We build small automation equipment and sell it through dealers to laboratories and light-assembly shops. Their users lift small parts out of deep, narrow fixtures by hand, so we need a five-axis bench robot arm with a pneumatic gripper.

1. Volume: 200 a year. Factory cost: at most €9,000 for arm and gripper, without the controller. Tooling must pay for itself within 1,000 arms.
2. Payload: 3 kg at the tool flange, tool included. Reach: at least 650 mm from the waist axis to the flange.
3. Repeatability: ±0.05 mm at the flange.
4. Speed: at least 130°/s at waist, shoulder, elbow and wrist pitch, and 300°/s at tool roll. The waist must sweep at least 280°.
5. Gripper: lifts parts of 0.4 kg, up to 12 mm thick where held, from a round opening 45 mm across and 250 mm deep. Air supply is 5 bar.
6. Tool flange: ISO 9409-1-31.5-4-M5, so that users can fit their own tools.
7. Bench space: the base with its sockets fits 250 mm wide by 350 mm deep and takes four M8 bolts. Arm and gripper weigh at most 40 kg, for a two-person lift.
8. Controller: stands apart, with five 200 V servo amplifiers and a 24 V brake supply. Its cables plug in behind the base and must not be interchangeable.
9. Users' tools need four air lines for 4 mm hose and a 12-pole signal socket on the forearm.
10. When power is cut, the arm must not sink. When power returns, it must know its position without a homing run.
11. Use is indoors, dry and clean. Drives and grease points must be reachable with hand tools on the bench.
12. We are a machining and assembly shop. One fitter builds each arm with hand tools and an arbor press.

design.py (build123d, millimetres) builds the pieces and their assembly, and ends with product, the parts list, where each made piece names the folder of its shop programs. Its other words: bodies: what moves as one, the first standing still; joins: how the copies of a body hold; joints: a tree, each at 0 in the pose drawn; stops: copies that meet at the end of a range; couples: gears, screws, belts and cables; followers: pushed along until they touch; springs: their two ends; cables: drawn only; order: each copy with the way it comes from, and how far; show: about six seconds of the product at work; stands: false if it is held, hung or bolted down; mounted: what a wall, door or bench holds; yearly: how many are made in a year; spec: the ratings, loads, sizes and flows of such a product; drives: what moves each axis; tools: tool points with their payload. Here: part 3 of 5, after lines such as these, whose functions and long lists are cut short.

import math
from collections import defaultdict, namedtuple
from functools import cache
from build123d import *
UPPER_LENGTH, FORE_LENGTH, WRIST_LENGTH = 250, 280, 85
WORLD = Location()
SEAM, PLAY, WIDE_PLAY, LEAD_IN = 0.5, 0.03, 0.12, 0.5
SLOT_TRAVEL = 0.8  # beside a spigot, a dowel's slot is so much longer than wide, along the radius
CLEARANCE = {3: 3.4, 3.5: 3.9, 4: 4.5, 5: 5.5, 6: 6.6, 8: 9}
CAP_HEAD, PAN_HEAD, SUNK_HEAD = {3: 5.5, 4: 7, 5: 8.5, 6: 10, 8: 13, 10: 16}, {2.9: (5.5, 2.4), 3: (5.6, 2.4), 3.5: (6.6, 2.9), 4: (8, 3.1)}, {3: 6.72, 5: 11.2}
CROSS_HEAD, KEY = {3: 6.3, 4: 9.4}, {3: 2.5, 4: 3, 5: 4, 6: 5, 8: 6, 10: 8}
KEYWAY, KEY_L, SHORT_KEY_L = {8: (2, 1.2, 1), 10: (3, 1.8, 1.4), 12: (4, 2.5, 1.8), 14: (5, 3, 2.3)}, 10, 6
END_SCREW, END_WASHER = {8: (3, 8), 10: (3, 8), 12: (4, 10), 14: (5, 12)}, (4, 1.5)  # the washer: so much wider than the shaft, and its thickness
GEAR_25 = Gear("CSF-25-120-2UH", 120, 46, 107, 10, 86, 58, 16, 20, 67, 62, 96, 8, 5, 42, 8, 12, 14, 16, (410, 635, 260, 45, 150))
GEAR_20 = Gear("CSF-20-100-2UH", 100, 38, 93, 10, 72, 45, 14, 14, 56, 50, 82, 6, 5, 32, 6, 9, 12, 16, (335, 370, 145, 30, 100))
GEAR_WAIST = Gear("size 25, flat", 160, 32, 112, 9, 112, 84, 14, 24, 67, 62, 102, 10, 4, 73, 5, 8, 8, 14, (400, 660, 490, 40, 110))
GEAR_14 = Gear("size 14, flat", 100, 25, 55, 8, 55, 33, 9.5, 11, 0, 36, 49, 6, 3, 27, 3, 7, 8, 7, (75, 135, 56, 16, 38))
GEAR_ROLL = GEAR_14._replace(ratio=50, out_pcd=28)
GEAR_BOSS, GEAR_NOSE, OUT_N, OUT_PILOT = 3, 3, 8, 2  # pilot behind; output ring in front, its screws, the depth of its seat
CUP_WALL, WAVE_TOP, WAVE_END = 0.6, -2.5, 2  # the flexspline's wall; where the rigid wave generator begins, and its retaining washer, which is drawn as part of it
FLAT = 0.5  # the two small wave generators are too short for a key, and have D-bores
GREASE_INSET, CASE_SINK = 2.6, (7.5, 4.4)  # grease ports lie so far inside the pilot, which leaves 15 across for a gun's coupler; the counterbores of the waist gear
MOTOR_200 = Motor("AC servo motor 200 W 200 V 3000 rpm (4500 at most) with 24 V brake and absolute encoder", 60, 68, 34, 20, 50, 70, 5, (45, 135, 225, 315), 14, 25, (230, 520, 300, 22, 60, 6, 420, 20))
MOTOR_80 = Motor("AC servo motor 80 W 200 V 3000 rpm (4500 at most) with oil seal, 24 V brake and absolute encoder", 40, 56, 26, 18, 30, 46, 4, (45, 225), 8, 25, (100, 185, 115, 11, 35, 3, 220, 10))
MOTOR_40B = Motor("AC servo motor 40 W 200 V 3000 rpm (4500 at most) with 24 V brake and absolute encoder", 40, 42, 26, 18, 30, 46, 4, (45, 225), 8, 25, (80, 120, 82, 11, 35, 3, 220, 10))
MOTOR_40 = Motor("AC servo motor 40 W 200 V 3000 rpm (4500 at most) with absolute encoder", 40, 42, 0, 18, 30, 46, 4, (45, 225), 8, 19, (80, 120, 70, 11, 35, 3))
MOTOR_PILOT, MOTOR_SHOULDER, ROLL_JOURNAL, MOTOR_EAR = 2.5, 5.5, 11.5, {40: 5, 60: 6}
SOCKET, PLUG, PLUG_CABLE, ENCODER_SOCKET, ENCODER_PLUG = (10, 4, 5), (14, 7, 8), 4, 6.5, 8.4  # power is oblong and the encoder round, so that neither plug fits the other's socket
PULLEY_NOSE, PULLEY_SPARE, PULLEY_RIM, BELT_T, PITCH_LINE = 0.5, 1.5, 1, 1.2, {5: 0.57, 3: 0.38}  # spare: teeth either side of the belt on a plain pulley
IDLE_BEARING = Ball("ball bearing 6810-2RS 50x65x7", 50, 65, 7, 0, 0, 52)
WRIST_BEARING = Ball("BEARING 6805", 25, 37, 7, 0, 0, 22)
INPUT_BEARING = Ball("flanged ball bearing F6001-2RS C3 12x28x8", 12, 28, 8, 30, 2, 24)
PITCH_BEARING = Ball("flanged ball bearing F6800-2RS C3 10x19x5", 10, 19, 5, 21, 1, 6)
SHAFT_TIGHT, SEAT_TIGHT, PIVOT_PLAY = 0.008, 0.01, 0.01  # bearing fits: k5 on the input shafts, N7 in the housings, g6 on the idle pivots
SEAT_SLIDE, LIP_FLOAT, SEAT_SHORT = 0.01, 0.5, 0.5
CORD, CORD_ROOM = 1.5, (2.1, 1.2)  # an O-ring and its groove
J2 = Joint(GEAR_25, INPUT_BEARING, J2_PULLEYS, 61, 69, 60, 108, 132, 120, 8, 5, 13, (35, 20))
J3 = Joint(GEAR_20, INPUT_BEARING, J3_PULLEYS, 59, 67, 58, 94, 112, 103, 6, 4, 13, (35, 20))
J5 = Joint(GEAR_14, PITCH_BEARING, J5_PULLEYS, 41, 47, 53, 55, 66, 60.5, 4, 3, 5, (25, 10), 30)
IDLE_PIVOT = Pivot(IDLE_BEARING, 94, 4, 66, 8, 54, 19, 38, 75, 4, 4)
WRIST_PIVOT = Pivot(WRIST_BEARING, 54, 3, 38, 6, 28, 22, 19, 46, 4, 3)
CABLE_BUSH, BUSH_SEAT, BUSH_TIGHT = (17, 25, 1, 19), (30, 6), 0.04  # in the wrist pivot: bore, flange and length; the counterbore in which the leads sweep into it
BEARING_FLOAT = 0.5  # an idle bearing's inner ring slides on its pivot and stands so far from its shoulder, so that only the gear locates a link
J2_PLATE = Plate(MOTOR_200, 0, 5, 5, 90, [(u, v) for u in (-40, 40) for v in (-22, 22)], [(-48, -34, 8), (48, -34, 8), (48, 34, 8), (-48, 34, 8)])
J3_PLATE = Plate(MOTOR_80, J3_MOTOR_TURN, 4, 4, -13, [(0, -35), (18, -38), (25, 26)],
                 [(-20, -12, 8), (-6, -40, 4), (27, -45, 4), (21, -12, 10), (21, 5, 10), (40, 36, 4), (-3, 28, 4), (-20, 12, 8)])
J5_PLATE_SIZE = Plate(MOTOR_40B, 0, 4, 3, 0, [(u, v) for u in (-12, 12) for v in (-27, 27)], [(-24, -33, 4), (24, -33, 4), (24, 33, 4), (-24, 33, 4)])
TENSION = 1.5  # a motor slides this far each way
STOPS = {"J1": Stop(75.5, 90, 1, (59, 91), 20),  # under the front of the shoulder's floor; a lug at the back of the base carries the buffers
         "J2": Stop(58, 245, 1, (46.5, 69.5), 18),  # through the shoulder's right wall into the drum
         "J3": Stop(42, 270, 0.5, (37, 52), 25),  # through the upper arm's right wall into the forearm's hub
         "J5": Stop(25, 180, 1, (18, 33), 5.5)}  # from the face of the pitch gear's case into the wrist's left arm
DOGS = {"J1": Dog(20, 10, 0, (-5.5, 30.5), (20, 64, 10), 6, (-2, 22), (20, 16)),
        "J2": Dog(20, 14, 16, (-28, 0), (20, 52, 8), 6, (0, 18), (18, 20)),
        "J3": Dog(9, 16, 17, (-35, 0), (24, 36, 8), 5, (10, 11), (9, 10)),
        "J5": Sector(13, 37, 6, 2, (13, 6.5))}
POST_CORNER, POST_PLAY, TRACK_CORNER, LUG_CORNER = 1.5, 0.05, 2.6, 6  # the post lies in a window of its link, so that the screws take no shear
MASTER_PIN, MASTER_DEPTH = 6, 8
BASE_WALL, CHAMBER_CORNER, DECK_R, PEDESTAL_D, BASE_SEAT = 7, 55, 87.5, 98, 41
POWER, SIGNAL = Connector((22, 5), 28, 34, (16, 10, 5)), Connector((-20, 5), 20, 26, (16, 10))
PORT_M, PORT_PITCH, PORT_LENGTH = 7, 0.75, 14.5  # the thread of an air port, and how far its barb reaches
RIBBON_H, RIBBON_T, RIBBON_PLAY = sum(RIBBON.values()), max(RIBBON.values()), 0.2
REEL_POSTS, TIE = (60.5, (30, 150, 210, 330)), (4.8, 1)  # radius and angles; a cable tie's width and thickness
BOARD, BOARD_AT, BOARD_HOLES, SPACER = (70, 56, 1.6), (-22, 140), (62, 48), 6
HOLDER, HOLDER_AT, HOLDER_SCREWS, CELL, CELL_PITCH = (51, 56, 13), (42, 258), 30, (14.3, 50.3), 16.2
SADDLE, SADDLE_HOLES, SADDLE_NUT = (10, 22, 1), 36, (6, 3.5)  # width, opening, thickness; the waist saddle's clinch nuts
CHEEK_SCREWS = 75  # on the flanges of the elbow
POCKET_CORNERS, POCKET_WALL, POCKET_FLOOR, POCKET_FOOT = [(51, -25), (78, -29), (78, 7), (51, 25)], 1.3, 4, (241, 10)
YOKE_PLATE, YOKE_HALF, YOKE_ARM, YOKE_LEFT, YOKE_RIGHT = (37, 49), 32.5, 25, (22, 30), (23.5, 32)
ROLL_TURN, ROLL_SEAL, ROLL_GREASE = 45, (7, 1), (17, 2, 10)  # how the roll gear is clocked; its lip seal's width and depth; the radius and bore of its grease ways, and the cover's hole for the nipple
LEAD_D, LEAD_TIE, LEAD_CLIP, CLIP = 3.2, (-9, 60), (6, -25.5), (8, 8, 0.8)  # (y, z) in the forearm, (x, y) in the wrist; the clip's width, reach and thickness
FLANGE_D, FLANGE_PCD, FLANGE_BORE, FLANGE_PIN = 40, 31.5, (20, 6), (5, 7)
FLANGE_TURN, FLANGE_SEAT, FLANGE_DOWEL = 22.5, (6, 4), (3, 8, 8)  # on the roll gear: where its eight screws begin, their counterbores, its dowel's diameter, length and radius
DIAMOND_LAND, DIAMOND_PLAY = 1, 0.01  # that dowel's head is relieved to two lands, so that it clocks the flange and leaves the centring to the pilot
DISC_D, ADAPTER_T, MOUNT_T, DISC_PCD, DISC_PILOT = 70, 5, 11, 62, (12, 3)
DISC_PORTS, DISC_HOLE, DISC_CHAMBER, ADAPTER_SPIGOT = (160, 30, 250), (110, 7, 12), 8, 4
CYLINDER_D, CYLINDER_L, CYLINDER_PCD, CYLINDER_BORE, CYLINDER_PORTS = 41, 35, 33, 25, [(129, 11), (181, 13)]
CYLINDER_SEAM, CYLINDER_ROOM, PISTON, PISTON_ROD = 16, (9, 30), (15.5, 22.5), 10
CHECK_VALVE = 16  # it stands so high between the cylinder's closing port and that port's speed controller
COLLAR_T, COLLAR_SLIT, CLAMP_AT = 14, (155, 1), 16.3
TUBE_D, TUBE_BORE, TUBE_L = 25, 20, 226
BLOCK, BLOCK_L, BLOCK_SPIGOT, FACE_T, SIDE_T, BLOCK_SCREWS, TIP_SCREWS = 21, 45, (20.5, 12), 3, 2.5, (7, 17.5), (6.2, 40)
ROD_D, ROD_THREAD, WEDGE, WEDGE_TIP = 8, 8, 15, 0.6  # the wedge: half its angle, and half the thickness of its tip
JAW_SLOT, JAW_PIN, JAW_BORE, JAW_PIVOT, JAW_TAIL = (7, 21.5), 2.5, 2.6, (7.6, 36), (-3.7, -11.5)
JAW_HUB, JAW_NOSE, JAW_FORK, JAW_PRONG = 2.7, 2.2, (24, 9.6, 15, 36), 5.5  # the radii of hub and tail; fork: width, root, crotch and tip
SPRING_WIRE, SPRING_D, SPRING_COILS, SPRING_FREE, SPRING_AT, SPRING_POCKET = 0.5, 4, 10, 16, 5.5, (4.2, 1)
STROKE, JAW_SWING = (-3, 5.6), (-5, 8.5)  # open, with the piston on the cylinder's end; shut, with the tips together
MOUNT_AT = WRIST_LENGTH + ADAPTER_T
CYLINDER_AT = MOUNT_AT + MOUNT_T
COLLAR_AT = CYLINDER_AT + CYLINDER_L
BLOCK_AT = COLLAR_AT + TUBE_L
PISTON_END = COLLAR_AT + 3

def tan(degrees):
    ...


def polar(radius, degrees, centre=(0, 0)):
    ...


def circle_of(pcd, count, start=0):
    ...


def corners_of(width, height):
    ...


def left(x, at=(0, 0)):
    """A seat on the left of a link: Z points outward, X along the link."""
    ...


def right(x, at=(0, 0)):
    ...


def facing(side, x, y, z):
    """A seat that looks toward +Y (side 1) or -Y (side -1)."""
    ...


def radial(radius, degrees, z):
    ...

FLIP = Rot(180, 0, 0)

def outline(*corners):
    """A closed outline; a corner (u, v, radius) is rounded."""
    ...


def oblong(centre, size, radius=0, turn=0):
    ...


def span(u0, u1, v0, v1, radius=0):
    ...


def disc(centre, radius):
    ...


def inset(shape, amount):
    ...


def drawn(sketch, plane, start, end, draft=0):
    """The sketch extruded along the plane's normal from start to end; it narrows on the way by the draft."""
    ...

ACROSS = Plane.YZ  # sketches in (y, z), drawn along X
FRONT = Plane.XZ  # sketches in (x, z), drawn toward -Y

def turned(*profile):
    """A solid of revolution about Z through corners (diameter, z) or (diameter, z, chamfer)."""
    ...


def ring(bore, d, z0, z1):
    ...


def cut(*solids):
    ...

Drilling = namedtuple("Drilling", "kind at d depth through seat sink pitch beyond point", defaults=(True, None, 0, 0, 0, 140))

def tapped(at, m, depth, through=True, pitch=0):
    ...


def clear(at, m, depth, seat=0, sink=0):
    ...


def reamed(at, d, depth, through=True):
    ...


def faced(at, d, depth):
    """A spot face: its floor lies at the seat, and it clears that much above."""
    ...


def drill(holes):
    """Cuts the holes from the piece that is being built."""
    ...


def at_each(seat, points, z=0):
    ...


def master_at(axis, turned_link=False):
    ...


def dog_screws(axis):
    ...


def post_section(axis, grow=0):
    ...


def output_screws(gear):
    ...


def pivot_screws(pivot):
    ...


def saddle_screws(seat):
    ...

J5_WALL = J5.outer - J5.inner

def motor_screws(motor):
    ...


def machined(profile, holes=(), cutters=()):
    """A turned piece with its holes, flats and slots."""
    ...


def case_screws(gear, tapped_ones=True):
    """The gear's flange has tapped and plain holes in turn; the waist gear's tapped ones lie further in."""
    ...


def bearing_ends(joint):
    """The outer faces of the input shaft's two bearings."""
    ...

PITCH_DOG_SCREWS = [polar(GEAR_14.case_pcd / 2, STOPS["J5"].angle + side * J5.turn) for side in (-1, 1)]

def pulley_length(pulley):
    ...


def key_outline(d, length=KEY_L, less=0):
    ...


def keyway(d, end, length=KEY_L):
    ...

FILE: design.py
def keyed_bore(d, z0, z1):
    width, _, deep = KEYWAY[d]
    return ring(0, d, z0, z1) + drawn(oblong((d / 2, 0), (2 * deep, width + PLAY)), Plane.XY, z0, z1)


def flat(d, z0, z1):
    return drawn(span(d / 2 - FLAT, d, -d, d), Plane.XY, z0, z1)


def end_depth(d):
    return END_SCREW[d][1] - 1


def shaft_ends(joint):
    """Diameter and z of the end in the wave generator, and of the end in the pulley."""
    pulley = joint.pulleys[0]
    return (joint.gear.hub_d, -joint.gear.shaft_in), (pulley.bore, bearing_ends(joint)[1] + pulley_length(pulley) - 0.5)


def shaft_profile(joint):
    """An input shaft: the wave generator's stub, a collar, the bearings' seat, and the pulley's."""
    ((stub, inner), (journal, outer)), (first, last) = shaft_ends(joint), bearing_ends(joint)
    collar, seat = max(stub, joint.bearing.bore) + 2, joint.bearing.bore + SHAFT_TIGHT
    return [(0, inner), (stub - PLAY, inner, LEAD_IN), (stub - PLAY, WAVE_TOP + 0.3), (collar, WAVE_TOP + 0.3), (collar, first), (seat, first), (seat, last - SEAT_SHORT, 0.3),
            (journal - PLAY, last - SEAT_SHORT), (journal - PLAY, outer, 0.3), (0, outer)]


def shaft_keys(joint):
    """Diameter, end and length of each key."""
    return [(*shaft_ends(joint)[1], SHORT_KEY_L)] if joint is J5 else [(*end, KEY_L) for end in shaft_ends(joint)]


def end_holes(joint):
    return [tapped(Pos(0, 0, z) * (FLIP if z < 0 else WORLD), END_SCREW[d][0], end_depth(d), False) for d, z in shaft_ends(joint)]


PITCH_FLAT = (GEAR_14.hub_d, -GEAR_14.shaft_in - 1, WAVE_TOP + 0.1)


def input_shaft(joint):
    return machined(shaft_profile(joint), end_holes(joint), [keyway(*key) for key in shaft_keys(joint)] + [flat(*PITCH_FLAT)] * (joint is J5))


def make_input_shaft():
    return input_shaft(J2)


def make_elbow_shaft():
    return input_shaft(J3)


def make_pitch_shaft():
    return input_shaft(J5)


def pivot_profile(pivot):
    """A hollow pivot opposite the gear; the harness runs through it."""
    seat, shoulder, mouth = pivot.bearing.bore - PIVOT_PLAY, pivot.bearing.width + BEARING_FLOAT - pivot.reach, 1.5
    floor = pivot.flange_t - BUSH_SEAT[1]
    entry = [(BUSH_SEAT[0], pivot.flange_t, mouth), (BUSH_SEAT[0], floor), (pivot.bore_d, floor, LEAD_IN)] if pivot is WRIST_PIVOT else [(pivot.bore_d, pivot.flange_t, mouth)]
    return [(pivot.bore_d, -pivot.reach, mouth), (seat, -pivot.reach, LEAD_IN), (seat, shoulder), (pivot.neck_d, shoulder), (pivot.neck_d, -pivot.spigot), (pivot.spigot_d - PLAY, -pivot.spigot, LEAD_IN),
            (pivot.spigot_d - PLAY, 0), (pivot.flange_d, 0), (pivot.flange_d, pivot.flange_t, 0.3), *entry]

def pivot_holes(pivot):
    holes = [clear(at, pivot.m, pivot.flange_t, sink=SUNK_HEAD[3] * (pivot is WRIST_PIVOT)) for at in at_each(WORLD, pivot_screws(pivot), pivot.flange_t)]
    if pivot is IDLE_PIVOT:  # at the elbow it carries the cheek, and lets the mastering pin through
        holes += [*[tapped(at, 3, pivot.flange_t) for at in at_each(WORLD, circle_of(CHEEK_SCREWS, 3), pivot.flange_t)], clear(Pos(0, 0, pivot.flange_t) * master_at("J3"), MASTER_PIN, pivot.flange_t)]
    return holes


PIVOT_FLAT = STOPS["J3"].radius - DOGS["J3"].width / 2 - 0.3  # it makes room for the elbow's dog


@cache
def make_idle_pivot():
    rim = IDLE_PIVOT.flange_d / 2
    return machined(pivot_profile(IDLE_PIVOT), pivot_holes(IDLE_PIVOT), [drawn(span(-rim, rim, -PIVOT_FLAT, -rim - 1), Plane.XY, -1, IDLE_PIVOT.flange_t + 1)])


def make_wrist_pivot():
    return machined(pivot_profile(WRIST_PIVOT), pivot_holes(WRIST_PIVOT))


def dog_flange(axis):
    dog = DOGS[axis]
    return span(-dog.width / 2, dog.flange[0] - dog.width / 2, -dog.flange[1] / 2, dog.flange[1] / 2, 3)


def dog_sink(axis):
    """The waist dog's screws are sunk, because it passes over the base."""
    return DOGS[axis].m + 0.4 if axis == "J1" else 0


def dog_holes(axis):
    t = DOGS[axis].flange[2]
    return [clear(at, DOGS[axis].m, t, dog_sink(axis)) for at in at_each(WORLD, dog_screws(axis), t)]


def stop_dog(axis):
    with BuildPart() as part:
        add([drawn(dog_flange(axis), Plane.XY, 0, DOGS[axis].flange[2]), drawn(post_section(axis), Plane.XY, *DOGS[axis].ends)])
        drill(dog_holes(axis))
    return part.part


def make_waist_dog():
    return stop_dog("J1")


def make_shoulder_dog():
    return stop_dog("J2")


def make_elbow_dog():
    return stop_dog("J3")


PITCH_DOG_TAPS = [tapped(at, GEAR_14.case_m, DOGS["J5"].t) for at in at_each(WORLD, PITCH_DOG_SCREWS, DOGS["J5"].t)]


def pitch_dog_outline():
    stop, dog = STOPS["J5"], DOGS["J5"]
    with BuildSketch() as sketch:
        Circle(stop.radius + dog.width / 2)
        Circle(stop.radius - dog.width / 2, mode=Mode.SUBTRACT)
        add(outline((0, 0), *[polar(2 * stop.radius, stop.angle + side * dog.sweep) for side in (-1, 1)]), mode=Mode.INTERSECT)
        fillet(sketch.vertices(), POST_CORNER)
    return sketch.sketch


def make_pitch_dog():
    with BuildPart() as part:
        extrude(pitch_dog_outline(), DOGS["J5"].t)
        drill(PITCH_DOG_TAPS)
    return part.part


def plate_blank(plate):
    with BuildSketch() as sketch:
        add(outline(*plate.corners))
        Circle(plate.motor.pilot_d / 2 + 0.15, mode=Mode.SUBTRACT)
        with Locations(*plate.slots):
            SlotCenterToCenter(2 * TENSION, CLEARANCE[plate.m], rotation=plate.way, mode=Mode.SUBTRACT)
    return sketch.sketch


def plate_taps(plate):
    return [tapped(at, plate.motor.m, plate.t) for at in at_each(Rot(0, 0, plate.turn), motor_screws(plate.motor), plate.t)]


def motor_plate(plate):
    with BuildPart() as part:
        extrude(plate_blank(plate), plate.t)
        drill(plate_taps(plate))
    return part.part


def make_shoulder_motor_plate():
    return motor_plate(J2_PLATE)


def make_elbow_motor_plate():
    return motor_plate(J3_PLATE)


def make_pitch_motor_plate():
    return motor_plate(J5_PLATE_SIZE)


def make_battery_board():
    with BuildPart() as part:
        with BuildSketch():
            Rectangle(*BOARD[:2])
            with Locations(*corners_of(*BOARD_HOLES)):
                Circle(1.6, mode=Mode.SUBTRACT)
        extrude(amount=BOARD[2])
    return part.part


# ================================================================ tool flange and gripper
ROLL_OUTPUT = YOKE_PLATE[1] + GEAR_ROLL.length
FLANGE_T, FLANGE_SKIRT = WRIST_LENGTH - ROLL_OUTPUT, 1.5
FLANGE_BOLTS = at_each(WORLD, circle_of(FLANGE_PCD, 4, 45), WRIST_LENGTH)
FLANGE_SCREWS = at_each(Rot(0, 0, FLANGE_TURN), output_screws(GEAR_ROLL), WRIST_LENGTH)
ROLL_DOWEL = Rot(0, 0, FLANGE_TURN) * Pos(FLANGE_DOWEL[2], 0, ROLL_OUTPUT)
FLANGE_PROFILE = [(GEAR_ROLL.out_d, ROLL_OUTPUT - FLANGE_SKIRT, 0.3), (FLANGE_D - PLAY, ROLL_OUTPUT - FLANGE_SKIRT, LEAD_IN), (FLANGE_D - PLAY, WRIST_LENGTH, LEAD_IN), (FLANGE_BORE[0], WRIST_LENGTH, 0.3),
                  (FLANGE_BORE[0], WRIST_LENGTH - FLANGE_BORE[1]), (0, WRIST_LENGTH - FLANGE_BORE[1]), (0, ROLL_OUTPUT), (GEAR_ROLL.out_d, ROLL_OUTPUT)]
FLANGE_HOLES = [*[tapped(at, 5, FLANGE_T + FLANGE_SKIRT) for at in FLANGE_BOLTS], *[clear(at, GEAR_ROLL.out_m, FLANGE_T)._replace(seat=FLANGE_SEAT) for at in FLANGE_SCREWS],
                reamed(Pos(FLANGE_PCD / 2, 0, WRIST_LENGTH), *FLANGE_PIN, False), reamed(ROLL_DOWEL * FLIP, FLANGE_DOWEL[0], FLANGE_T - FLANGE_BORE[1])]


def make_tool_flange():
    return machined(FLANGE_PROFILE, FLANGE_HOLES)


ADAPTER_PROFILE = [(DISC_PILOT[0], WRIST_LENGTH - ADAPTER_SPIGOT), (FLANGE_BORE[0] - PLAY, WRIST_LENGTH - ADAPTER_SPIGOT, LEAD_IN), (FLANGE_BORE[0] - PLAY, WRIST_LENGTH), (DISC_D, WRIST_LENGTH, 0.3),
                   (DISC_D, MOUNT_AT, 0.3), (DISC_PILOT[0], MOUNT_AT, LEAD_IN)]
ADAPTER_HOLES = [*[clear(at * Pos(0, 0, ADAPTER_T), 5, ADAPTER_T, sink=SUNK_HEAD[5]) for at in FLANGE_BOLTS], *[tapped(at, 4, ADAPTER_T) for at in at_each(WORLD, circle_of(DISC_PCD, 4), MOUNT_AT)]]
ADAPTER_SLOT = Pos(FLANGE_PCD / 2, 0, MOUNT_AT)


def dowel_slot():
    """The spigot centres the adapter; the tool flange's dowel only clocks it"""
    width = FLANGE_PIN[0] + PLAY
    with BuildSketch() as sketch:
        SlotCenterToCenter(SLOT_TRAVEL, width)
    return sketch.sketch


def make_adapter_disc():
    return machined(ADAPTER_PROFILE, ADAPTER_HOLES, [ADAPTER_SLOT * drawn(dowel_slot(), Plane.XY, -ADAPTER_T - 0.5, 0.5)])


DISC_MID, SEAL_ROOM = MOUNT_AT + MOUNT_T / 2, DISC_PILOT[0] + 2 * CORD_ROOM[0]
CYLINDER_BOLTS = at_each(Pos(0, 0, MOUNT_AT), circle_of(CYLINDER_PCD, 3, 85))
MOUNT_PROFILE = [(0, MOUNT_AT - DISC_PILOT[1]), (DISC_PILOT[0] - PLAY, MOUNT_AT - DISC_PILOT[1], LEAD_IN), (DISC_PILOT[0] - PLAY, MOUNT_AT), (DISC_D, MOUNT_AT, 0.3), (DISC_D, CYLINDER_AT, LEAD_IN),
                 (SEAL_ROOM, CYLINDER_AT), (SEAL_ROOM, CYLINDER_AT - CORD_ROOM[1]), (DISC_PILOT[0], CYLINDER_AT - CORD_ROOM[1], 0.3),
                 (DISC_PILOT[0], CYLINDER_AT - DISC_CHAMBER), (0, CYLINDER_AT - DISC_CHAMBER)]
MOUNT_HOLES = [*[clear(at * FLIP, 4, MOUNT_T) for at in at_each(WORLD, circle_of(DISC_PCD, 4), MOUNT_AT)], *[clear(at * FLIP, 4, MOUNT_T, 4.4) for at in CYLINDER_BOLTS]]
MOUNT_PORTS = [*[tapped(radial(DISC_D / 2, a, DISC_MID), 5, 6, False)._replace(beyond=24) for a in DISC_PORTS], Drilling("clear", radial(DISC_D / 2, DISC_HOLE[0], DISC_MID), *DISC_HOLE[1:], False, point=118)]


def make_mount_disc():
    """Carries the cylinder; its three ports meet in a chamber for blowing air, which an O-ring seals against the cylinder"""
    return machined(MOUNT_PROFILE, MOUNT_HOLES + MOUNT_PORTS)


COLLAR_END, CLAMP_SEAT, CLAMP_NOTCH = COLLAR_AT + COLLAR_T, 3.5, 7.4
COLLAR_PROFILE = [(TUBE_D + PLAY, COLLAR_AT, 0.3), (CYLINDER_D, COLLAR_AT, 0.3), (CYLINDER_D, COLLAR_END, 0.3), (TUBE_D + PLAY, COLLAR_END, LEAD_IN)]
COLLAR_TURN = Rot(0, 0, COLLAR_SLIT[0])
COLLAR_BOLTS = at_each(Pos(0, 0, COLLAR_END), circle_of(CYLINDER_PCD, 3, 90 - COLLAR_SLIT[0]))
CLAMP = facing(-1, CLAMP_AT, 0, COLLAR_AT + COLLAR_T / 2)  # on the slit, looking toward the screw's head
COLLAR_HOLES = [clear(at, 3, COLLAR_T, 3.2) for at in COLLAR_BOLTS]
CLAMP_HOLES = [clear(CLAMP * Pos(0, 0, CLAMP_SEAT), 4, CLAMP_SEAT), tapped(CLAMP, 4, 16)]


def make_split_collar():
    slit = drawn(span(5, CYLINDER_D, -COLLAR_SLIT[1] / 2, COLLAR_SLIT[1] / 2), Plane.XY, COLLAR_AT - 1, COLLAR_END + 1)
    notch = CLAMP * drawn(disc((0, 0), CLAMP_NOTCH / 2) + span(0, 10, -CLAMP_NOTCH / 2, CLAMP_NOTCH / 2), Plane.XY, CLAMP_SEAT, CYLINDER_D)
    return machined(COLLAR_PROFILE, COLLAR_HOLES + CLAMP_HOLES, [slit, notch])


TUBE_PROFILE = [(TUBE_BORE, 0), (TUBE_D, 0, LEAD_IN), (TUBE_D, TUBE_L), (BLOCK_SPIGOT[0], TUBE_L, 0.3), (BLOCK_SPIGOT[0], TUBE_L - BLOCK_SPIGOT[1] - 1), (TUBE_BORE, TUBE_L - BLOCK_SPIGOT[1] - 1)]


def make_tube():
    return machined(TUBE_PROFILE)


WEDGE_AT_NOSE = JAW_PIVOT[0] + JAW_TAIL[0] - JAW_NOSE / math.cos(math.radians(WEDGE))  # half its thickness between the middles of the jaws' noses
ROD_END = BLOCK_AT + JAW_PIVOT[1] + JAW_TAIL[1] + (WEDGE_AT_NOSE - WEDGE_TIP) / tan(WEDGE) - PISTON_END
ROD_RELIEF = (3.8, 2)
ROD_PROFILE = [(0, -ROD_THREAD), (5, -ROD_THREAD, 0.6), (5, -ROD_RELIEF[1]), (ROD_RELIEF[0], -ROD_RELIEF[1]), (ROD_RELIEF[0], 0), (ROD_D, 0), (ROD_D, ROD_END), (0, ROD_END)]
ROD_HOLE = Drilling("clear", radial(ROD_D / 2, 0, 25), 3, ROD_D)  # for a tommy bar


def wedge_flank(side):
    """Two points (y, z) on a flank: beyond the tip, and outside the rod."""
    return [(side * y, ROD_END - (y - WEDGE_TIP) / tan(WEDGE)) for y in (WEDGE_TIP / 2, ROD_D / 2 + 1)]


def make_push_rod():
    """The piston is round, so the wedge turns itself flat between the jaws"""
    return machined(ROD_PROFILE, [ROD_HOLE], [drawn(outline(*wedge_flank(side), (side * ROD_D, ROD_END + 1)), ACROSS, -ROD_D, ROD_D) for side in (-1, 1)])


def block_face(degrees, across, z, proud=0):
    return Rot(0, 0, degrees) * radial(BLOCK / 2 + proud, 0, z) * Pos(0, across)


BLOCK_BORE, BLOCK_TIGHT, BLOCK_ROUND = ROD_D + 0.1, 0.07, 30
BLOCK_PROFILE = [(BLOCK_BORE, -BLOCK_SPIGOT[1]), (BLOCK_SPIGOT[0] + BLOCK_TIGHT, -BLOCK_SPIGOT[1], 0.8), (BLOCK_SPIGOT[0] + BLOCK_TIGHT, 0), (BLOCK_ROUND, 0), (BLOCK_ROUND, BLOCK_L), (BLOCK_BORE, BLOCK_L)]
BLOCK_HOLES = [*[tapped(block_face(a, 0, z), 4, 7) for a in (0, 90, 180, 270) for z in BLOCK_SCREWS],
               *[tapped(block_face(a, u * TIP_SCREWS[0], TIP_SCREWS[1]), 3, 6.5, False) for a in (90, 270) for u in (-1, 1)],
               *[reamed(block_face(0, u * JAW_PIVOT[0], JAW_PIVOT[1]), JAW_PIN, BLOCK) for u in (-1, 1)]]


def make_jaw_block():
    with BuildPart() as part:
        add(turned(*BLOCK_PROFILE))
        add(drawn(oblong((0, 0), (BLOCK, BLOCK)), Plane.XY, -BLOCK_SPIGOT[1] - 1, BLOCK_L + 1), mode=Mode.INTERSECT)
        cut(drawn(oblong((0, 0), (JAW_SLOT[0], 2 * BLOCK)), Plane.XY, JAW_SLOT[1], BLOCK_L + 1))
        drill(BLOCK_HOLES)
    return part.part


FACE_HOLES = [*[clear(Pos(z, 0, FACE_T), 4, FACE_T, sink=CROSS_HEAD[4]) for z in BLOCK_SCREWS], *[clear(Pos(TIP_SCREWS[1], u * TIP_SCREWS[0], FACE_T), 3, FACE_T, sink=CROSS_HEAD[3]) for u in (-1, 1)]]


def face_blank():
    return span(0, BLOCK_L, -BLOCK / 2, BLOCK / 2)


@cache
def make_face_plate():
    with BuildPart() as part:
        extrude(face_blank(), FACE_T)
        drill(FACE_HOLES)
    return part.part


def side_blank():
    with BuildSketch() as sketch:
        add(span(0, BLOCK_L, -BLOCK / 2 - FACE_T, BLOCK / 2 + FACE_T))
        with Locations(*[(z, 0) for z in BLOCK_SCREWS]):
            Circle(CLEARANCE[4] / 2, mode=Mode.SUBTRACT)
    return sketch.sketch


@cache
def make_side_plate():
    with BuildPart() as part:
        extrude(side_blank(), SIDE_T)
    return part.part


JAW_SHANK, JAW_TIP = JAW_SLOT[0] - 0.1, (0.6, 22)  # the prong's outer face runs in to the tip from here
JAW_HOLE, JAW_POCKET = reamed(right(JAW_SHANK / 2), JAW_BORE, JAW_SHANK), faced(facing(-1, 0, SPRING_POCKET[1] - JAW_HUB, SPRING_AT), *SPRING_POCKET)
SPRING_FITTED = 2 * (JAW_PIVOT[0] - JAW_HUB + SPRING_POCKET[1])


def jaw_side():
    """A jaw in (y, z) about its pin: the tail with its round nose, the hub, the shank and the prong."""
    _, root, crotch, tip = JAW_FORK
    with BuildSketch() as sketch:
        add(Rot(0, 0, math.degrees(math.atan2(*JAW_TAIL[::-1]))) * belt_loop((JAW_HUB, JAW_NOSE), math.hypot(*JAW_TAIL)))
        add(outline((JAW_HUB, 0), (JAW_HUB, 1, 3), (1.25, root, 5.5), (JAW_HUB + 0.8, crotch), (JAW_HUB + 0.8, JAW_TIP[1]), (JAW_TIP[0], tip), (-JAW_HUB, tip), (-JAW_HUB, 0)))
        fillet(sketch.vertices().sort_by_distance((-JAW_HUB, 0.4, 0))[0], 5.5)
    return sketch.sketch


def jaw_gap():
    """The room between the prongs, in (x, z)."""
    width, _, crotch, tip = JAW_FORK
    half = width / 2 - JAW_PRONG
    return outline((-half, crotch, 2.6), (half, crotch, 2.6), (half, JAW_TIP[1]), (half + 1.5, tip + 1), (-half - 1.5, tip + 1), (-half, JAW_TIP[1]))


@cache
def make_jaw():
    width, root = JAW_FORK[:2]
    with BuildPart() as part:
        add(drawn(jaw_side(), ACROSS, -width / 2, width / 2))
        cut(drawn(jaw_gap(), FRONT, -10, 10), *[drawn(span(-10, 10, -20, root), ACROSS, u * JAW_SHANK / 2, u * width) for u in (-1, 1)])
        drill([JAW_HOLE, JAW_POCKET])
    return part.part


def make_jaw_spring():
    return ring(SPRING_D - 2 * SPRING_WIRE, SPRING_D, 0, SPRING_FITTED)


# ================================================================ bought: strain wave gears
def plain_holes(seats, d, depth):
    return [seat * ring(0, d, -depth, 0.1) for seat in seats]


def seal_bore(gear):
    return (gear.boss_d or gear.cup_d - 2) + 4


def cup_floor(gear):
    return gear.out_t - gear.length


def race(gear, play):
    """The crossed rollers' vee, from the inside of the gear toward its output."""
    middle, d = cup_floor(gear) - (gear.out_t - GEAR_NOSE) / 2, gear.out_d + play
    rise = (gear.out_t - GEAR_NOSE) / 3
    return [(d, middle + rise), (d + 2 * rise, middle), (d, middle - rise)]


@cache
def make_circular_spline(gear):
    bore, groove = gear.cup_d + 0.1, seal_bore(gear) - 0.2
    boss = [(bore, GEAR_BOSS - 0.2), (gear.boss_d - PLAY, GEAR_BOSS - 0.2, LEAD_IN), (gear.boss_d - PLAY, 0)] if gear.boss_d else [(bore, 0)]
    with BuildPart() as part:
        add(turned(*boss, (groove, 0), (groove, -CORD_ROOM[1]), (groove + 2 * CORD_ROOM[0], -CORD_ROOM[1]), (groove + 2 * CORD_ROOM[0], 0), (gear.flange_d - PLAY, 0, 0.3), (gear.flange_d - PLAY, -gear.flange_t), (bore, -gear.flange_t)))
        cut(*plain_holes(at_each(WORLD, case_screws(gear)), gear.case_m, gear.flange_t), *plain_holes(at_each(WORLD, case_screws(gear, False)), CLEARANCE[gear.case_m], gear.flange_t))
    return part.part


@cache
def make_output_bearing(gear):
    front, ledge = GEAR_NOSE - gear.length, cup_floor(gear) + math.copysign(0.5, gear.out_d - gear.cup_d)
    seats = at_each(WORLD, case_screws(gear, False), front)
    with BuildPart() as part:
        add(turned((gear.cup_d + 2, -gear.flange_t), (gear.cup_d + 2, ledge), (gear.out_d + 0.1, ledge), *race(gear, 0.1), (gear.out_d + 0.1, front), (gear.body_d - PLAY, front, LEAD_IN), (gear.body_d - PLAY, -gear.flange_t)))
        if gear.body_d > gear.case_pcd:
            cut(*plain_holes([at * FLIP for at in seats], CLEARANCE[gear.case_m], gear.length))
        if gear is GEAR_WAIST:
            cut(*plain_holes([at * FLIP for at in seats], *CASE_SINK))
    return part.part


def output_seats(gear):
    return [at * FLIP for at in at_each(WORLD, output_screws(gear), -gear.length)]


@cache
def make_output_ring(gear):
    with BuildPart() as part:
        add(turned((gear.bore_d, cup_floor(gear)), (gear.out_d, cup_floor(gear)), *race(gear, 0), (gear.out_d, -gear.length, LEAD_IN), (gear.bore_d, -gear.length)))
        cut(*plain_holes(output_seats(gear), gear.out_m, gear.out_depth))
        if gear is GEAR_ROLL:
            cut(*plain_holes([Pos(FLANGE_DOWEL[2], 0, -gear.length) * FLIP], FLANGE_DOWEL[0], FLANGE_DOWEL[1] / 2 + 1))
    return part.part


@cache
def make_flexspline(gear):
    floor, inside = cup_floor(gear), gear.cup_d - 2 * CUP_WALL
    return turned((gear.bore_d, floor), (gear.cup_d, floor, 0.8), (gear.cup_d, -0.5), (inside, -0.5), (inside, floor + 1.2, 0.4), (gear.bore_d, floor + 1.2))


@cache
def make_wave_generator(gear):
    d, face, end = gear.cup_d - 2 * CUP_WALL - 0.1, 0.5 - gear.flange_t, -gear.shaft_in - WAVE_END
    hole, hub, short = CLEARANCE[END_SCREW[gear.hub_d][0]], gear.hub_d + 8, gear.shaft_in < KEY_L
    with BuildPart() as part:
        add(turned((hole, WAVE_TOP), (d, WAVE_TOP, 0.3), (d, face, 0.3), (hub, face), (hub, end, LEAD_IN), (hole, end)))
        cut(ring(0, gear.hub_d, -gear.shaft_in, 0) - flat(gear.hub_d + 0.04, end, 1) if short else keyed_bore(gear.hub_d, -gear.shaft_in, 0))
    return part.part


def cord_ring(bore):
    with BuildPart() as part:
        Torus((bore + CORD) / 2, CORD / 2)
    return part.part


@cache
def make_o_ring(gear):
    return cord_ring(seal_bore(gear))


# ================================================================ bought: servo motors
def cap_start(motor):
    return -motor.case - motor.brake


def cap_flat(motor):
    return motor.frame / 2 - 3


def socket_seats(motor):
    """Power and brake first, then the encoder."""
    return [Pos(0, cap_flat(motor), cap_start(motor) - k * motor.encoder / 4) for k in (1, 3)]


def motor_section(motor, notched):
    """A square frame with cut corners; behind the ears the corners are notched for the screws."""
    with BuildSketch() as sketch:
        Rectangle(motor.frame, motor.frame)
        Circle(motor.pcd / 2 + (0.5 if len(motor.angles) == 2 else motor.m), mode=Mode.INTERSECT)
        with Locations(*motor_screws(motor)):
            Circle(CAP_HEAD[motor.m] / 2 + 0.4 * notched, mode=Mode.SUBTRACT if notched else Mode.ADD)
    return sketch.sketch


def motor_journal(motor):
    return motor.shaft_d + 2


def motor_bearing_size(motor):
    return 2 * motor_journal(motor), 6


@cache
def make_motor_case(motor):
    ear, (seat, width), room = MOTOR_EAR[motor.frame], motor_bearing_size(motor), motor.frame - 5
    with BuildPart() as part:
        add([drawn(motor_section(motor, False), Plane.XY, -ear, 0), drawn(motor_section(motor, True), Plane.XY, -motor.case, -ear),
             turned((0, 0), (motor.pilot_d - PLAY, 0), (motor.pilot_d - PLAY, MOTOR_PILOT, LEAD_IN), (0, MOTOR_PILOT))])
        cut(turned((0, 3), (motor_journal(motor) + 1, 3), (motor_journal(motor) + 1, 0), (seat, 0), (seat, -width), (room, -width), (room, width - motor.case), (seat, width - motor.case), (seat, -motor.case - 1), (0, -motor.case - 1)),
            *plain_holes(at_each(WORLD, motor_screws(motor)), CLEARANCE[motor.m], ear))
    return part.part


@cache
def make_stator(motor):
    """Laminations between two end windings."""
    gap, room, front, back = motor.frame / 2 + 1, motor.frame - 5, -7, 7 - motor.case
    return turned((gap, front - 4), (gap + 2, front - 4), (gap + 2, front, 1), (room - 2, front, 1), (room - 2, front - 4), (room, front - 4),
                  (room, back + 4), (room - 2, back + 4), (room - 2, back, 1), (gap + 2, back, 1), (gap + 2, back + 4), (gap, back + 4))


@cache
def make_rotor(motor):
    d, journal, magnets, tail = motor.shaft_d - PLAY, motor_journal(motor) - PLAY, motor.frame / 2, cap_start(motor) - 8
    shoulder = [(d, ROLL_JOURNAL), (journal, ROLL_JOURNAL, LEAD_IN)] if motor is MOTOR_40 else [(d, MOTOR_SHOULDER), (journal, MOTOR_SHOULDER)]
    with BuildPart() as part:
        add(turned((0, motor.shaft_l), (d, motor.shaft_l, 0.3), *shoulder, (journal, -6.05), (journal + 3, -6.05), (journal + 3, -11), (magnets, -11), (magnets, 11 - motor.case),
                   (journal + 3, 11 - motor.case), (journal + 3, 6.05 - motor.case), (journal, 6.05 - motor.case), (journal, 0.5 - motor.case), (d, 0.5 - motor.case), (d, tail), (0, tail)))
        cut(flat(motor.shaft_d, ROLL_JOURNAL + 1, motor.shaft_l + 1) if motor is MOTOR_40 else keyway(motor.shaft_d, motor.shaft_l),
            *plain_holes([Pos(0, 0, motor.shaft_l)], END_SCREW[motor.shaft_d][0], end_depth(motor.shaft_d)))
    return part.part


@cache
def make_motor_bearing(motor):
    bore, (d, width) = motor_journal(motor), motor_bearing_size(motor)
    return turned((bore, 0, 0.3), (d, 0, 0.3), (d, -width, 0.3), (bore, -width, 0.3))


@cache
def make_brake(motor):
    """Its magnet and coil lie behind the friction disc."""
    front, room = -motor.case, motor.frame - 8
    with BuildPart() as part:
        add(drawn(motor_section(motor, True), Plane.XY, cap_start(motor), front))
        cut(turned((0, front + 1), (motor.shaft_d + 2, front + 1), (motor.shaft_d + 2, front - 3), (room, front - 3), (room, front - 7.4), (motor.shaft_d + 2, front - 7.4), (motor.shaft_d + 2, cap_start(motor) - 1), (0, cap_start(motor) - 1)))
    return part.part


@cache
def make_brake_disc(motor):
    return ring(motor.shaft_d - PLAY, motor.frame - 10, -motor.case - 7.2, -motor.case - 3.2)


@cache
def make_encoder(motor):
    """The cap with the reading head and both sockets."""
    front, d = cap_start(motor), motor.frame - 3
    with BuildPart() as part:
        add(turned((0, front), (d, front), (d, front - motor.encoder, 1), (0, front - motor.encoder)))
        cut(drawn(span(-d, d, cap_flat(motor), d), Plane.XY, front - motor.encoder - 1, front + 1), ring(0, d - 7, front - 10, front + 1))
        with Locations(socket_seats(motor)[0]):
            Box(*SOCKET, align=(Align.CENTER, Align.MIN, Align.CENTER))
        add(socket_seats(motor)[1] * facing(1, 0, 0, 0) * ring(0, ENCODER_SOCKET, 0, SOCKET[1]))
    return part.part


@cache
def make_code_disc(motor):
    front, d = cap_start(motor), motor.shaft_d - PLAY
    return turned((d, front - 2), (d + 5, front - 2), (d + 5, front - 7), (motor.frame - 13, front - 7), (motor.frame - 13, front - 8), (d, front - 8))


@cache
def make_motor_plug():
    """A keyed right-angle plug; its cable leaves toward -X."""
    with BuildPart() as part:
        Box(*PLUG, align=(Align.CENTER, Align.MIN, Align.CENTER))
        chamfer(part.edges().group_by(Axis.Y)[-1], 0.8)
        Box(SOCKET[0] - 0.04, SOCKET[1], SOCKET[2] - 0.04, align=(Align.CENTER, Align.MIN, Align.CENTER), mode=Mode.SUBTRACT)
    return part.part


@cache
def make_encoder_plug():
    """A round right-angle plug; its cable leaves toward -X."""
    upright = facing(1, 0, 0, 0)
    with BuildPart() as part:
        add([upright * turned((0, 0), (ENCODER_PLUG, 0), (ENCODER_PLUG, PLUG[1], 0.5), (0, PLUG[1])), left(0, (PLUG_CABLE, 0)) * ring(0, 4.8, 0, PLUG[0] / 2)])
        cut(upright * ring(0, ENCODER_SOCKET - 0.04, 0, SOCKET[1]))
    return part.part


# ================================================================ bought: belts, bearings, buffers and nipples
def tip_radius(pulley):
    return pulley.teeth * pulley.pitch / (2 * math.pi) - PITCH_LINE[pulley.pitch]


@cache
def make_pulley(pulley):
    tip, end = tip_radius(pulley), pulley_length(pulley)
    first, last = (pulley.hub + PULLEY_RIM, end - PULLEY_RIM) if pulley.hub else (PULLEY_NOSE, end)
    with BuildSketch() as teeth:
        Circle(tip)
        with PolarLocations(tip - 0.1 * pulley.pitch, pulley.teeth):
            Circle(0.31 * pulley.pitch, mode=Mode.SUBTRACT)
    with BuildPart() as part:
        add([ring(0, pulley.bore + (8 if pulley.hub else 4.5), 0, first), drawn(teeth.sketch, Plane.XY, first, last)])
        if pulley.hub:
            add([ring(0, 2 * tip + 4, pulley.hub, first), ring(0, 2 * tip + 4, last, end)])
        cut(keyed_bore(pulley.bore, -1, end + 1))
    return part.part


@cache
def make_key(d, length):
    return drawn(key_outline(d, length), Plane.XY, 0, KEYWAY[d][0])


@cache
def make_end_washer(d):
    return ring(CLEARANCE[END_SCREW[d][0]], d + END_WASHER[0], 0, END_WASHER[1])


def belt_loop(radii, distance):
    spread = math.degrees(math.acos((radii[0] - radii[1]) / distance))
    big, small = [[polar(r, turn, (u, 0)) for turn in (spread, back, -spread)] for r, u, back in ((radii[0], 0, 180), (radii[1], distance, 0))]
    with BuildSketch() as sketch:
        with BuildLine():
            ThreePointArc(*big)
            Line(big[2], small[2])
            ThreePointArc(*small[::-1])
            Line(small[0], big[0])
        make_face()
    return sketch.sketch


def make_belt(pulleys, distance):
    """Drawn as its back, on the tips of the pulleys' teeth"""
    with BuildPart() as part:
        add(drawn(belt_loop([tip_radius(p) + BELT_T for p in pulleys], distance), Plane.XY, 0, pulleys[0].belt))
        cut(drawn(belt_loop([tip_radius(p) for p in pulleys], distance), Plane.XY, -1, pulleys[0].belt + 1))
    return part.part


def race_split(ball):
    return ball.bore + 0.32 * (ball.d - ball.bore)


@cache
def make_inner_ring(ball):
    d, middle = race_split(ball), ball.width / 2
    return turned((ball.bore, 0, 0.2), (d, 0), (d, middle - 1), (d - 0.8, middle), (d, middle + 1), (d, ball.width), (ball.bore, ball.width, 0.2))


@cache
def make_outer_ring(ball):
    """With its balls and seals; a flange lies at z = 0."""
    d, middle = race_split(ball) + 0.1, ball.width / 2
    lip = [(ball.flange, 0), (ball.flange, ball.lip), (ball.d, ball.lip)] if ball.flange else [(ball.d, 0, 0.3)]
    return turned((d, 0.3), (ball.d - 3, 0.3), (ball.d - 3, 0), *lip, (ball.d, ball.width, 0.3), (ball.d - 3, ball.width), (ball.d - 3, ball.width - 0.3), (d, ball.width - 0.3), (d, middle + 1), (d - 0.8, middle), (d, middle - 1))


@cache
def make_inner_spacer(joint):
    (first, last), ball = bearing_ends(joint), joint.bearing
    return ring(ball.bore + 0.1, round(race_split(ball) - 1), 0, last - first - 2 * ball.width)


def make_lip_seal():
    """Its open side, with the spring, looks toward the grease at z = 0."""
    bore, d, width = motor_journal(MOTOR_40), MOTOR_40.pilot_d + 0.04, ROLL_SEAL[0]
    return turned((d, 0), (d, -width, LEAD_IN), (bore + 2, -width), (bore, -2), (bore + 2, -1), (bore + 5, -1), (bore + 5, 1.5 - width), (d - 3, 1.5 - width), (d - 3, 0))


@cache
def make_buffer(axis):
    """The dog strikes its face at y = 0; its back, with two round edges, is bonded to the track's end."""
    width, length = DOGS[axis].buffer
    return drawn(outline((-width / 2, 0), (width / 2, 0), (width / 2, length, TRACK_CORNER), (-width / 2, length, TRACK_CORNER)), Plane.XY, -STOPS[axis].depth, 0)


def make_cable_bush():
    """Lines the wrist pivot, where the roll motor's two cables twist."""
    (bore, flange_d, flange_t, length), d = CABLE_BUSH, WRIST_PIVOT.bore_d + BUSH_TIGHT
    return turned((bore, flange_t - length, 0.4), (d, flange_t - length, 0.4), (d, 0), (flange_d, 0), (flange_d, flange_t), (bore, flange_t, 0.9))


@cache
def make_grease_nipple():
    with BuildPart() as part:
        add([turned((0, -4.5), (5, -4.5, 0.4), (5, 0), (4.6, 3), (4.6, 5), (6.5, 6.5), (6.5, 7.7), (3, 9.5), (0, 9.5)), hexagon(7, 0, 3)])
        cut(ring(0, 2, -5, 8))
    return part.part


# ================================================================ bought: air and electrics
def hexagon(across, z0, z1):
    with BuildSketch() as sketch:
        RegularPolygon(across / 2, 6, major_radius=False)
    return drawn(sketch.sketch, Plane.XY, z0, z1)


CYLINDER_TAPS = [*[(at * Pos(0, 0, MOUNT_T) * FLIP, 4, 7) for at in CYLINDER_BOLTS], *[(COLLAR_TURN * at * Pos(0, 0, -COLLAR_T), 3, 7) for at in COLLAR_BOLTS],
                 *[(radial(CYLINDER_D / 2, a, CYLINDER_AT + z), 5, 5) for a, z in CYLINDER_PORTS]]


def make_chamber_seal():
    return cord_ring(DISC_PILOT[0])


def make_air_cylinder():
    back, front = [CYLINDER_AT + z for z in CYLINDER_ROOM]
    seam, gallery = CYLINDER_AT + CYLINDER_SEAM, CYLINDER_BORE / 2 + 2.5
    (rear_port, rear_z), (front_port, front_z) = CYLINDER_PORTS
    with BuildPart() as part:
        add(turned((0, CYLINDER_AT - DISC_PILOT[1]), (DISC_PILOT[0] - PLAY, CYLINDER_AT - DISC_PILOT[1], LEAD_IN), (DISC_PILOT[0] - PLAY, CYLINDER_AT), (CYLINDER_D, CYLINDER_AT, 0.3), (CYLINDER_D, seam - 0.2), (CYLINDER_D - 0.4, seam), (CYLINDER_D, seam + 0.2),
                   (CYLINDER_D, COLLAR_AT, 0.3), (PISTON_ROD + 0.06, COLLAR_AT), (PISTON_ROD + 0.06, front), (CYLINDER_BORE, front), (CYLINDER_BORE, back), (0, back)))
        cut(*[at * ring(0, m, -depth, 1) for at, m, depth in CYLINDER_TAPS])
        cut(radial(CYLINDER_D / 2, rear_port, CYLINDER_AT + rear_z) * ring(0, 2, -9, 0), radial(gallery + 1, front_port, front - 1.1) * ring(0, 2, -4.5, 0),
            Pos(*polar(gallery, front_port)) * ring(0, 1.8, CYLINDER_AT + front_z - 1, front - 0.6))
        for a, z in CYLINDER_PORTS:  # spot faces
            cut(radial(CYLINDER_D / 2 - 0.6, a, CYLINDER_AT + z) * ring(0, 9.6, 0, 2))
    return part.part


def make_piston():
    """A boss behind it keeps the rear port open."""
    (back, front), boss = [CYLINDER_AT + z for z in PISTON], CYLINDER_AT + CYLINDER_ROOM[0] - STROKE[0]
    return turned((0, boss), (PISTON_ROD, boss), (PISTON_ROD, back), (CYLINDER_BORE - 0.06, back, LEAD_IN), (CYLINDER_BORE - 0.06, front, LEAD_IN), (PISTON_ROD, front), (PISTON_ROD, PISTON_END, LEAD_IN),
                  (5, PISTON_END), (5, PISTON_END - ROD_THREAD - 2), (0, PISTON_END - ROD_THREAD - 2))

@cache
def make_throttle_stem():
    """The stem of a speed controller: thread, banjo, hexagon, lock nut and knurled needle."""
    with BuildPart() as part:
        add([turned((2, -3.8), (5, -3.8, 0.4), (5, 0), (9, 0), (9, 1.2), (6, 1.2), (6, 13), (0, 13), (0, 8.5), (2, 8.5)), hexagon(8, 13, 17), hexagon(7, 17.6, 19.6),
             turned((0, 17), (4, 17), (4, 21), (7, 21, 0.4), (7, 27, 0.6), (4, 27), (4, 25.5), (0, 25.5))])
        cut(Pos(0, 0, 7.2) * Rot(-90, 0, 0) * ring(0, 2, 0, 4))
    return part.part


@cache
def make_throttle_body():
    """It swivels on the stem; the hose goes in from +Y."""
    with BuildPart() as part:
        add([turned((0, 1.2), (10.4, 1.2, 0.5), (10.4, 13, 0.5), (0, 13)), Pos(0, 0, 7.2) * Rot(-90, 0, 0) * turned((0, 0), (9.4, 0), (9.4, 19, 0.5), (6, 19), (6, 20), (8.6, 20), (8.6, 21.5, 0.4), (0, 21.5))])
        cut(ring(0, 6, 0, 14), Pos(0, 0, 7.2) * Rot(-90, 0, 0) * turned((0, 0), (2, 0), (2, 9), (4, 9), (4, 22), (0, 22)))
    return part.part


def make_check_valve():
    """It traps the closing air. The pilot's hose goes in from +Y, and a button toward +X vents by hand"""
    middle = Pos(0, 0, 7)
    pilot = middle * Rot(-90, 0, 0)
    with BuildPart() as part:
        add([turned((0, -3.8), (5, -3.8, 0.4), (5, 0), (9, 0), (9, 1.2), (10.4, 1.2, 0.5), (10.4, CHECK_VALVE, 0.5), (0, CHECK_VALVE)),
             pilot * turned((0, 0), (9.4, 0), (9.4, 10, 0.5), (6, 10), (6, 11), (8.6, 11), (8.6, 12.5, 0.4), (0, 12.5)),
             middle * Rot(0, 90, 0) * turned((0, 0), (6, 0), (6, 8, 0.5), (0, 8))])
        cut(ring(0, 2, -5, CHECK_VALVE - 4), ring(0, 5, CHECK_VALVE - 5, CHECK_VALVE + 1), pilot * ring(0, 4, 3.5, 13))
    return part.part


def make_hose_nipple():
    return turned((2.5, -4), (5, -4, 0.4), (5, 0), (7, 0), (7, 3, 0.5), (5, 3), (5, 12), (6, 12), (6, 15), (5, 15), (5, 16), (6, 16), (5, 20), (2.5, 20))


@cache
def make_port_plug():
    with BuildPart() as part:
        add([turned((0, -4), (5, -4, 0.4), (5, 0), (0, 0)), hexagon(7, 0, 3.5)])
    return part.part


def make_air_nozzle():
    with BuildPart() as part:
        add([turned((0, -4), (5, -4, 0.4), (5, 0), (0, 0)), hexagon(7, 0, 7)])
        cut(ring(0, 2, -5, 8))
    return part.part


@cache
def make_air_port():
    """A push-in bulkhead fitting for 4 mm hose, with a barb behind."""
    end, thread_end = -PORT_LENGTH, 6 - PORT_LENGTH
    return turned((2, end), (2.6, end), (3.2, end + 2.5), (2.8, end + 2.5), (2.8, thread_end), (PORT_M, thread_end, 0.3), (PORT_M, 0), (8.4, 0), (8.4, 2.5, 0.3),
                  (6, 2.5), (6, 3.2), (8, 3.2), (8, 4.2, 0.3), (4, 4.2, 0.3), (4, thread_end + 1.5), (2, thread_end + 1.5))


def contacts(points, d, z0, z1):
    return [Pos(*p) * ring(0, d, z0, z1) for p in points]


def make_hand_socket():
    with BuildPart() as part:
        add(turned((0, -9), (8, -9), (8, -7), (10, -7, 0.3), (10, 0), (12.6, 0), (12.6, 2, 0.5), (9.4, 2), (9.4, 8, 0.4), (7.4, 8), (7.4, 6.5), (0, 6.5)))
        cut(*contacts(circle_of(5.4, 9) + circle_of(2, 3, 30), 0.9, 2, 7))
    return part.part


def ring_nut(m, d):
    with BuildPart() as part:
        add(ring(m, d, 0, 2.2))
        cut(drawn(oblong((0, 0), (d + 1, 1.5)), Plane.XY, 1.4, 3))
    return part.part


def make_socket_nut():
    return ring_nut(10, 13)


@cache
def make_port_nut():
    return ring_nut(PORT_M, 8.8)


TAG_T, TAG_BARREL = 0.8, (7.5, 8)


def make_earth_tag():
    """A ring terminal whose barrel stands upright"""
    with BuildPart() as part:
        add([drawn(disc((0, 0), 4) + span(0, TAG_BARREL[0], -1.5, 1.5), Plane.XY, 0, TAG_T), Pos(TAG_BARREL[0], 0) * ring(0, 3.6, 0, TAG_BARREL[1])])
        cut(ring(0, 4.3, -1, 2))
    return part.part


def make_earth_nut():
    with BuildPart() as part:
        add(hexagon(7, 0, 3.2))
        cut(ring(0, 4, -1, 4))
    return part.part


def make_blind_plug():
    return turned((0, -6.5), (2.4, -6.5), (4, -POCKET_FLOOR - 0.1), (3, -POCKET_FLOOR - 0.1), (3, 0), (6, 0), (6, 1.6, 0.4), (4, 1.6), (4, 1), (0, 1))


def receptacle(connector, pins):
    """A round flanged receptacle for the controller's cable; the sleeve behind it clamps the harness"""
    d = connector.d
    poles = [p for k, count in enumerate(connector.rings) for p in circle_of(d - 8 - 5.5 * k, count)]
    with BuildPart() as part:
        add(turned((0, -12), (d - 4, -12), (d - 4, -22), (d, -22, 1), (d, 14, 0.6), (d - 3, 14), (d - 3, 5), (0, 5)))
        with BuildSketch():
            SlotCenterToCenter(connector.screws, 8, rotation=90)
            Circle(d / 2 + 2)
            with Locations(*circle_of(connector.screws, 2, 90)):
                Circle(CLEARANCE[3] / 2, mode=Mode.SUBTRACT)
        extrude(amount=2)
        add(Pos(0, d / 2 - 1.5, 9) * drawn(oblong((0, 0), (2, 1.6)), Plane.XY, -5, 5))
        add(contacts(poles, 1.5, 4, 11) if pins else ring(0, d - 5.5, 4, 12))
        if not pins:
            cut(*contacts(poles, 0.9, 6, 13))
    return part.part


def make_receptacle():
    return receptacle(POWER, True)


def make_signal_receptacle():
    return receptacle(SIGNAL, False)


def cable_tie(held, head):
    """A strap round what it holds, seen along the cables"""
    with BuildSketch() as strap:
        add([inset(held, -TIE[1]), oblong(head, (4, 4))])
        add(held, mode=Mode.SUBTRACT)
    return drawn(strap.sketch, FRONT, -TIE[0] / 2, TIE[0] / 2)


def make_base_tie():
    """Round the ribbon and the vane."""
    back, t = -BASE_WALL - 0.1, TIE[1]
    return cable_tie(span(back, RIBBON_T, t, RIBBON_H + t, 0.1), (back - 2.5, RIBBON_H / 2))


def make_lead_tie():
    """Round the roll motor's leads, and through the forearm's wall."""
    half = LEAD_D + 0.1
    with BuildPart() as part:
        add(Rot(0, 0, 90) * cable_tie(span(-half - 0.4, half + 0.4, -J5_WALL - LEAD_D, 0, 0.5), (0, -J5_WALL - LEAD_D - 2.5)))
    return part.part


def make_lead_clip():
    """Its screw draws the loop shut round both leads"""
    width, reach, t = CLIP
    with BuildSketch() as strap:
        add([disc((reach, LEAD_D + t), LEAD_D + t), span(-width / 2, reach, 0, 2 * t)])
        add(disc((reach, LEAD_D + t), LEAD_D), mode=Mode.SUBTRACT)
    with BuildPart() as part:
        add(drawn(strap.sketch, ACROSS, -width / 2, width / 2))
        drill([clear(Pos(0, 0, 2 * t), 3, 2 * t)])
    return part.part


HOLDER_FLOOR = 2.5
CELL_SEATS = [Pos(k * CELL_PITCH, -CELL[1] / 2, HOLDER_FLOOR + CELL[0] / 2) * Rot(-90, 0, 0) for k in (-1, 0, 1)]


def make_battery_holder():
    """Its clips reach over the middle of each cell"""
    with BuildPart() as part:
        add(drawn(oblong((0, 0), HOLDER[:2], 1.5), Plane.XY, 0, HOLDER[2]))
        cut(*[seat * Pos(0, -0.15) * ring(0, CELL[0] + 0.3, -0.01, CELL[1] + 0.01) for seat in CELL_SEATS])
        drill([clear(at, 3, HOLDER_FLOOR, sink=SUNK_HEAD[3]) for at in at_each(WORLD, circle_of(HOLDER_SCREWS, 2, 90), HOLDER_FLOOR)])
        cut(*[at * ring(0, SUNK_HEAD[3], 0, 3) for at in at_each(WORLD, circle_of(HOLDER_SCREWS, 2, 90), HOLDER_FLOOR)])
    return part.part


@cache
def make_cell():
    d, length = CELL
    return turned((0, 0), (d, 0, 0.4), (d, length - 1.2, 0.4), (5.1, length - 1.2), (5.1, length), (0, length))


@cache
def make_spacer():
    return ring(3.2, 6, 0, SPACER)


@cache
def make_cable_saddle():
    width, opening, t = SADDLE
    r, foot = opening / 2, SADDLE_HOLES / 2 + 4.5
    with BuildSketch() as strap:
        add([outline((-r - t, 0), (r + t, 0), (r + t, opening + t, r + t - 0.1), (-r - t, opening + t, r + t - 0.1)), span(-foot, foot, 0, t)])
        add(outline((-r, -1), (r, -1), (r, opening, r - 0.1), (-r, opening, r - 0.1)), mode=Mode.SUBTRACT)
    with BuildPart() as part:
        add(drawn(strap.sketch, ACROSS, -width / 2, width / 2))
        drill([clear(at * Pos(0, 0, t), 3, t) for at in saddle_screws(WORLD)])
    return part.part


def make_waist_saddle():
    with BuildPart() as part:
        add([make_cable_saddle(), *[at * ring(3, SADDLE_NUT[0], 0, SADDLE_NUT[1]) for at in saddle_screws(WORLD)]])
    return part.part


# ================================================================ bought: screws and pins
def cross_recess(m, top):
    with BuildPart() as part:
        add([drawn(oblong((0, 0), size), Plane.XY, top - m, top + 1) for size in ((2 * m, 0.24 * m), (0.24 * m, 2 * m))])
        add(turned((0, top + 0.5), (1.35 * m, top + 0.5), (0.3 * m, top - 0.55 * m), (0, top - 0.55 * m)), mode=Mode.INTERSECT)
    return part.part


def screw(m, length, head, recess):
    with BuildPart() as part:
        add(turned((0, -length), (m, -length, 0.12 * m), *head))
        cut(recess)
    return part.part


@cache
def make_cap_screw(m, length):
    return screw(m, length, [(m, 0), (CAP_HEAD[m], 0), (CAP_HEAD[m], m, m / 10), (0, m)], hexagon(KEY[m], 0.45 * m, m + 1))


def pan_screw(m, length, recess):
    d, high = PAN_HEAD[m]
    with BuildPart() as part:
        add(turned((0, -length), (m, -length, 0.12 * m), (m, 0), (d, 0), (d, high), (0, high)))
        fillet(part.edges().group_by(Axis.Z)[-1], 0.55 * high)
        cut(recess)
    return part.part


@cache
def make_pan_screw(m, length):
    return pan_screw(m, length, cross_recess(m, PAN_HEAD[m][1]))


def make_slotted_screw(m, length):
    return pan_screw(m, length, drawn(oblong((0, 0), (3 * m, 0.3 * m)), Plane.XY, 0.45 * m, m))


def sunk_head(m, d):
    return [(m, (m - d) / 2), (d, 0), (0, 0)]


@cache
def make_sunk_screw(m, length):
    return screw(m, length, sunk_head(m, SUNK_HEAD[m]), hexagon({3: 2, 5: 3}[m], -0.4 * m, 1))


@cache
def make_cross_screw(m, length):
    d = CROSS_HEAD[m]
    return screw(m, length, [(m, (m - d) / 2), (d - 1, -0.5), (d - 1, -0.1), (0, -0.1)], cross_recess(m, -0.1))


@cache
def make_dowel(d, length):
    return turned((0, 0), (d + 0.012, 0, d / 10), (d + 0.012, length, d / 10), (0, length))


def make_diamond_dowel(d, length):
    """Its upper half is pressed in; its lower half bears only on two lands, which look along Y."""
    head, half, land = d - DIAMOND_PLAY, length / 2, DIAMOND_LAND / 2
    with BuildPart() as part:
        add(turned((0, 0), (head, 0, d / 10), (head, half), (d + 0.012, half), (d + 0.012, length, d / 10), (0, length)))
        cut(*[drawn(outline((u * land, -d / 2), (u * (land + d / 2 * tan(30)), 0), (u * land, d / 2), (u * d, d / 2), (u * d, -d / 2)), Plane.XY, -1, half) for u in (-1, 1)])
    return part.part


# ================================================================ where each copy goes, and in what order
places, bodies, joins, order = defaultdict(list), defaultdict(list), [], []
hinges, couples, stops, motors = [], [], [], {}
GEARS = {GEAR_WAIST: "25 waist", GEAR_25: "25", GEAR_20: "20", GEAR_14: "14", GEAR_ROLL: "14 roll"}
MOTORS = {MOTOR_200: "200 W", MOTOR_80: "80 W", MOTOR_40B: "40 W", MOTOR_40: "40 W roll"}
BALLS = {IDLE_BEARING: "6810", WRIST_BEARING: "6805", INPUT_BEARING: "F6001", PITCH_BEARING: "F6800"}
GEAR_PARTS = ("Circular spline", "Output bearing", "Output ring", "Flexspline", "Wave generator")
MOTOR_PARTS = ("Motor case", "Stator", "Rotor", "Motor bearing", "Encoder", "Code disc", "Brake", "Brake disc")
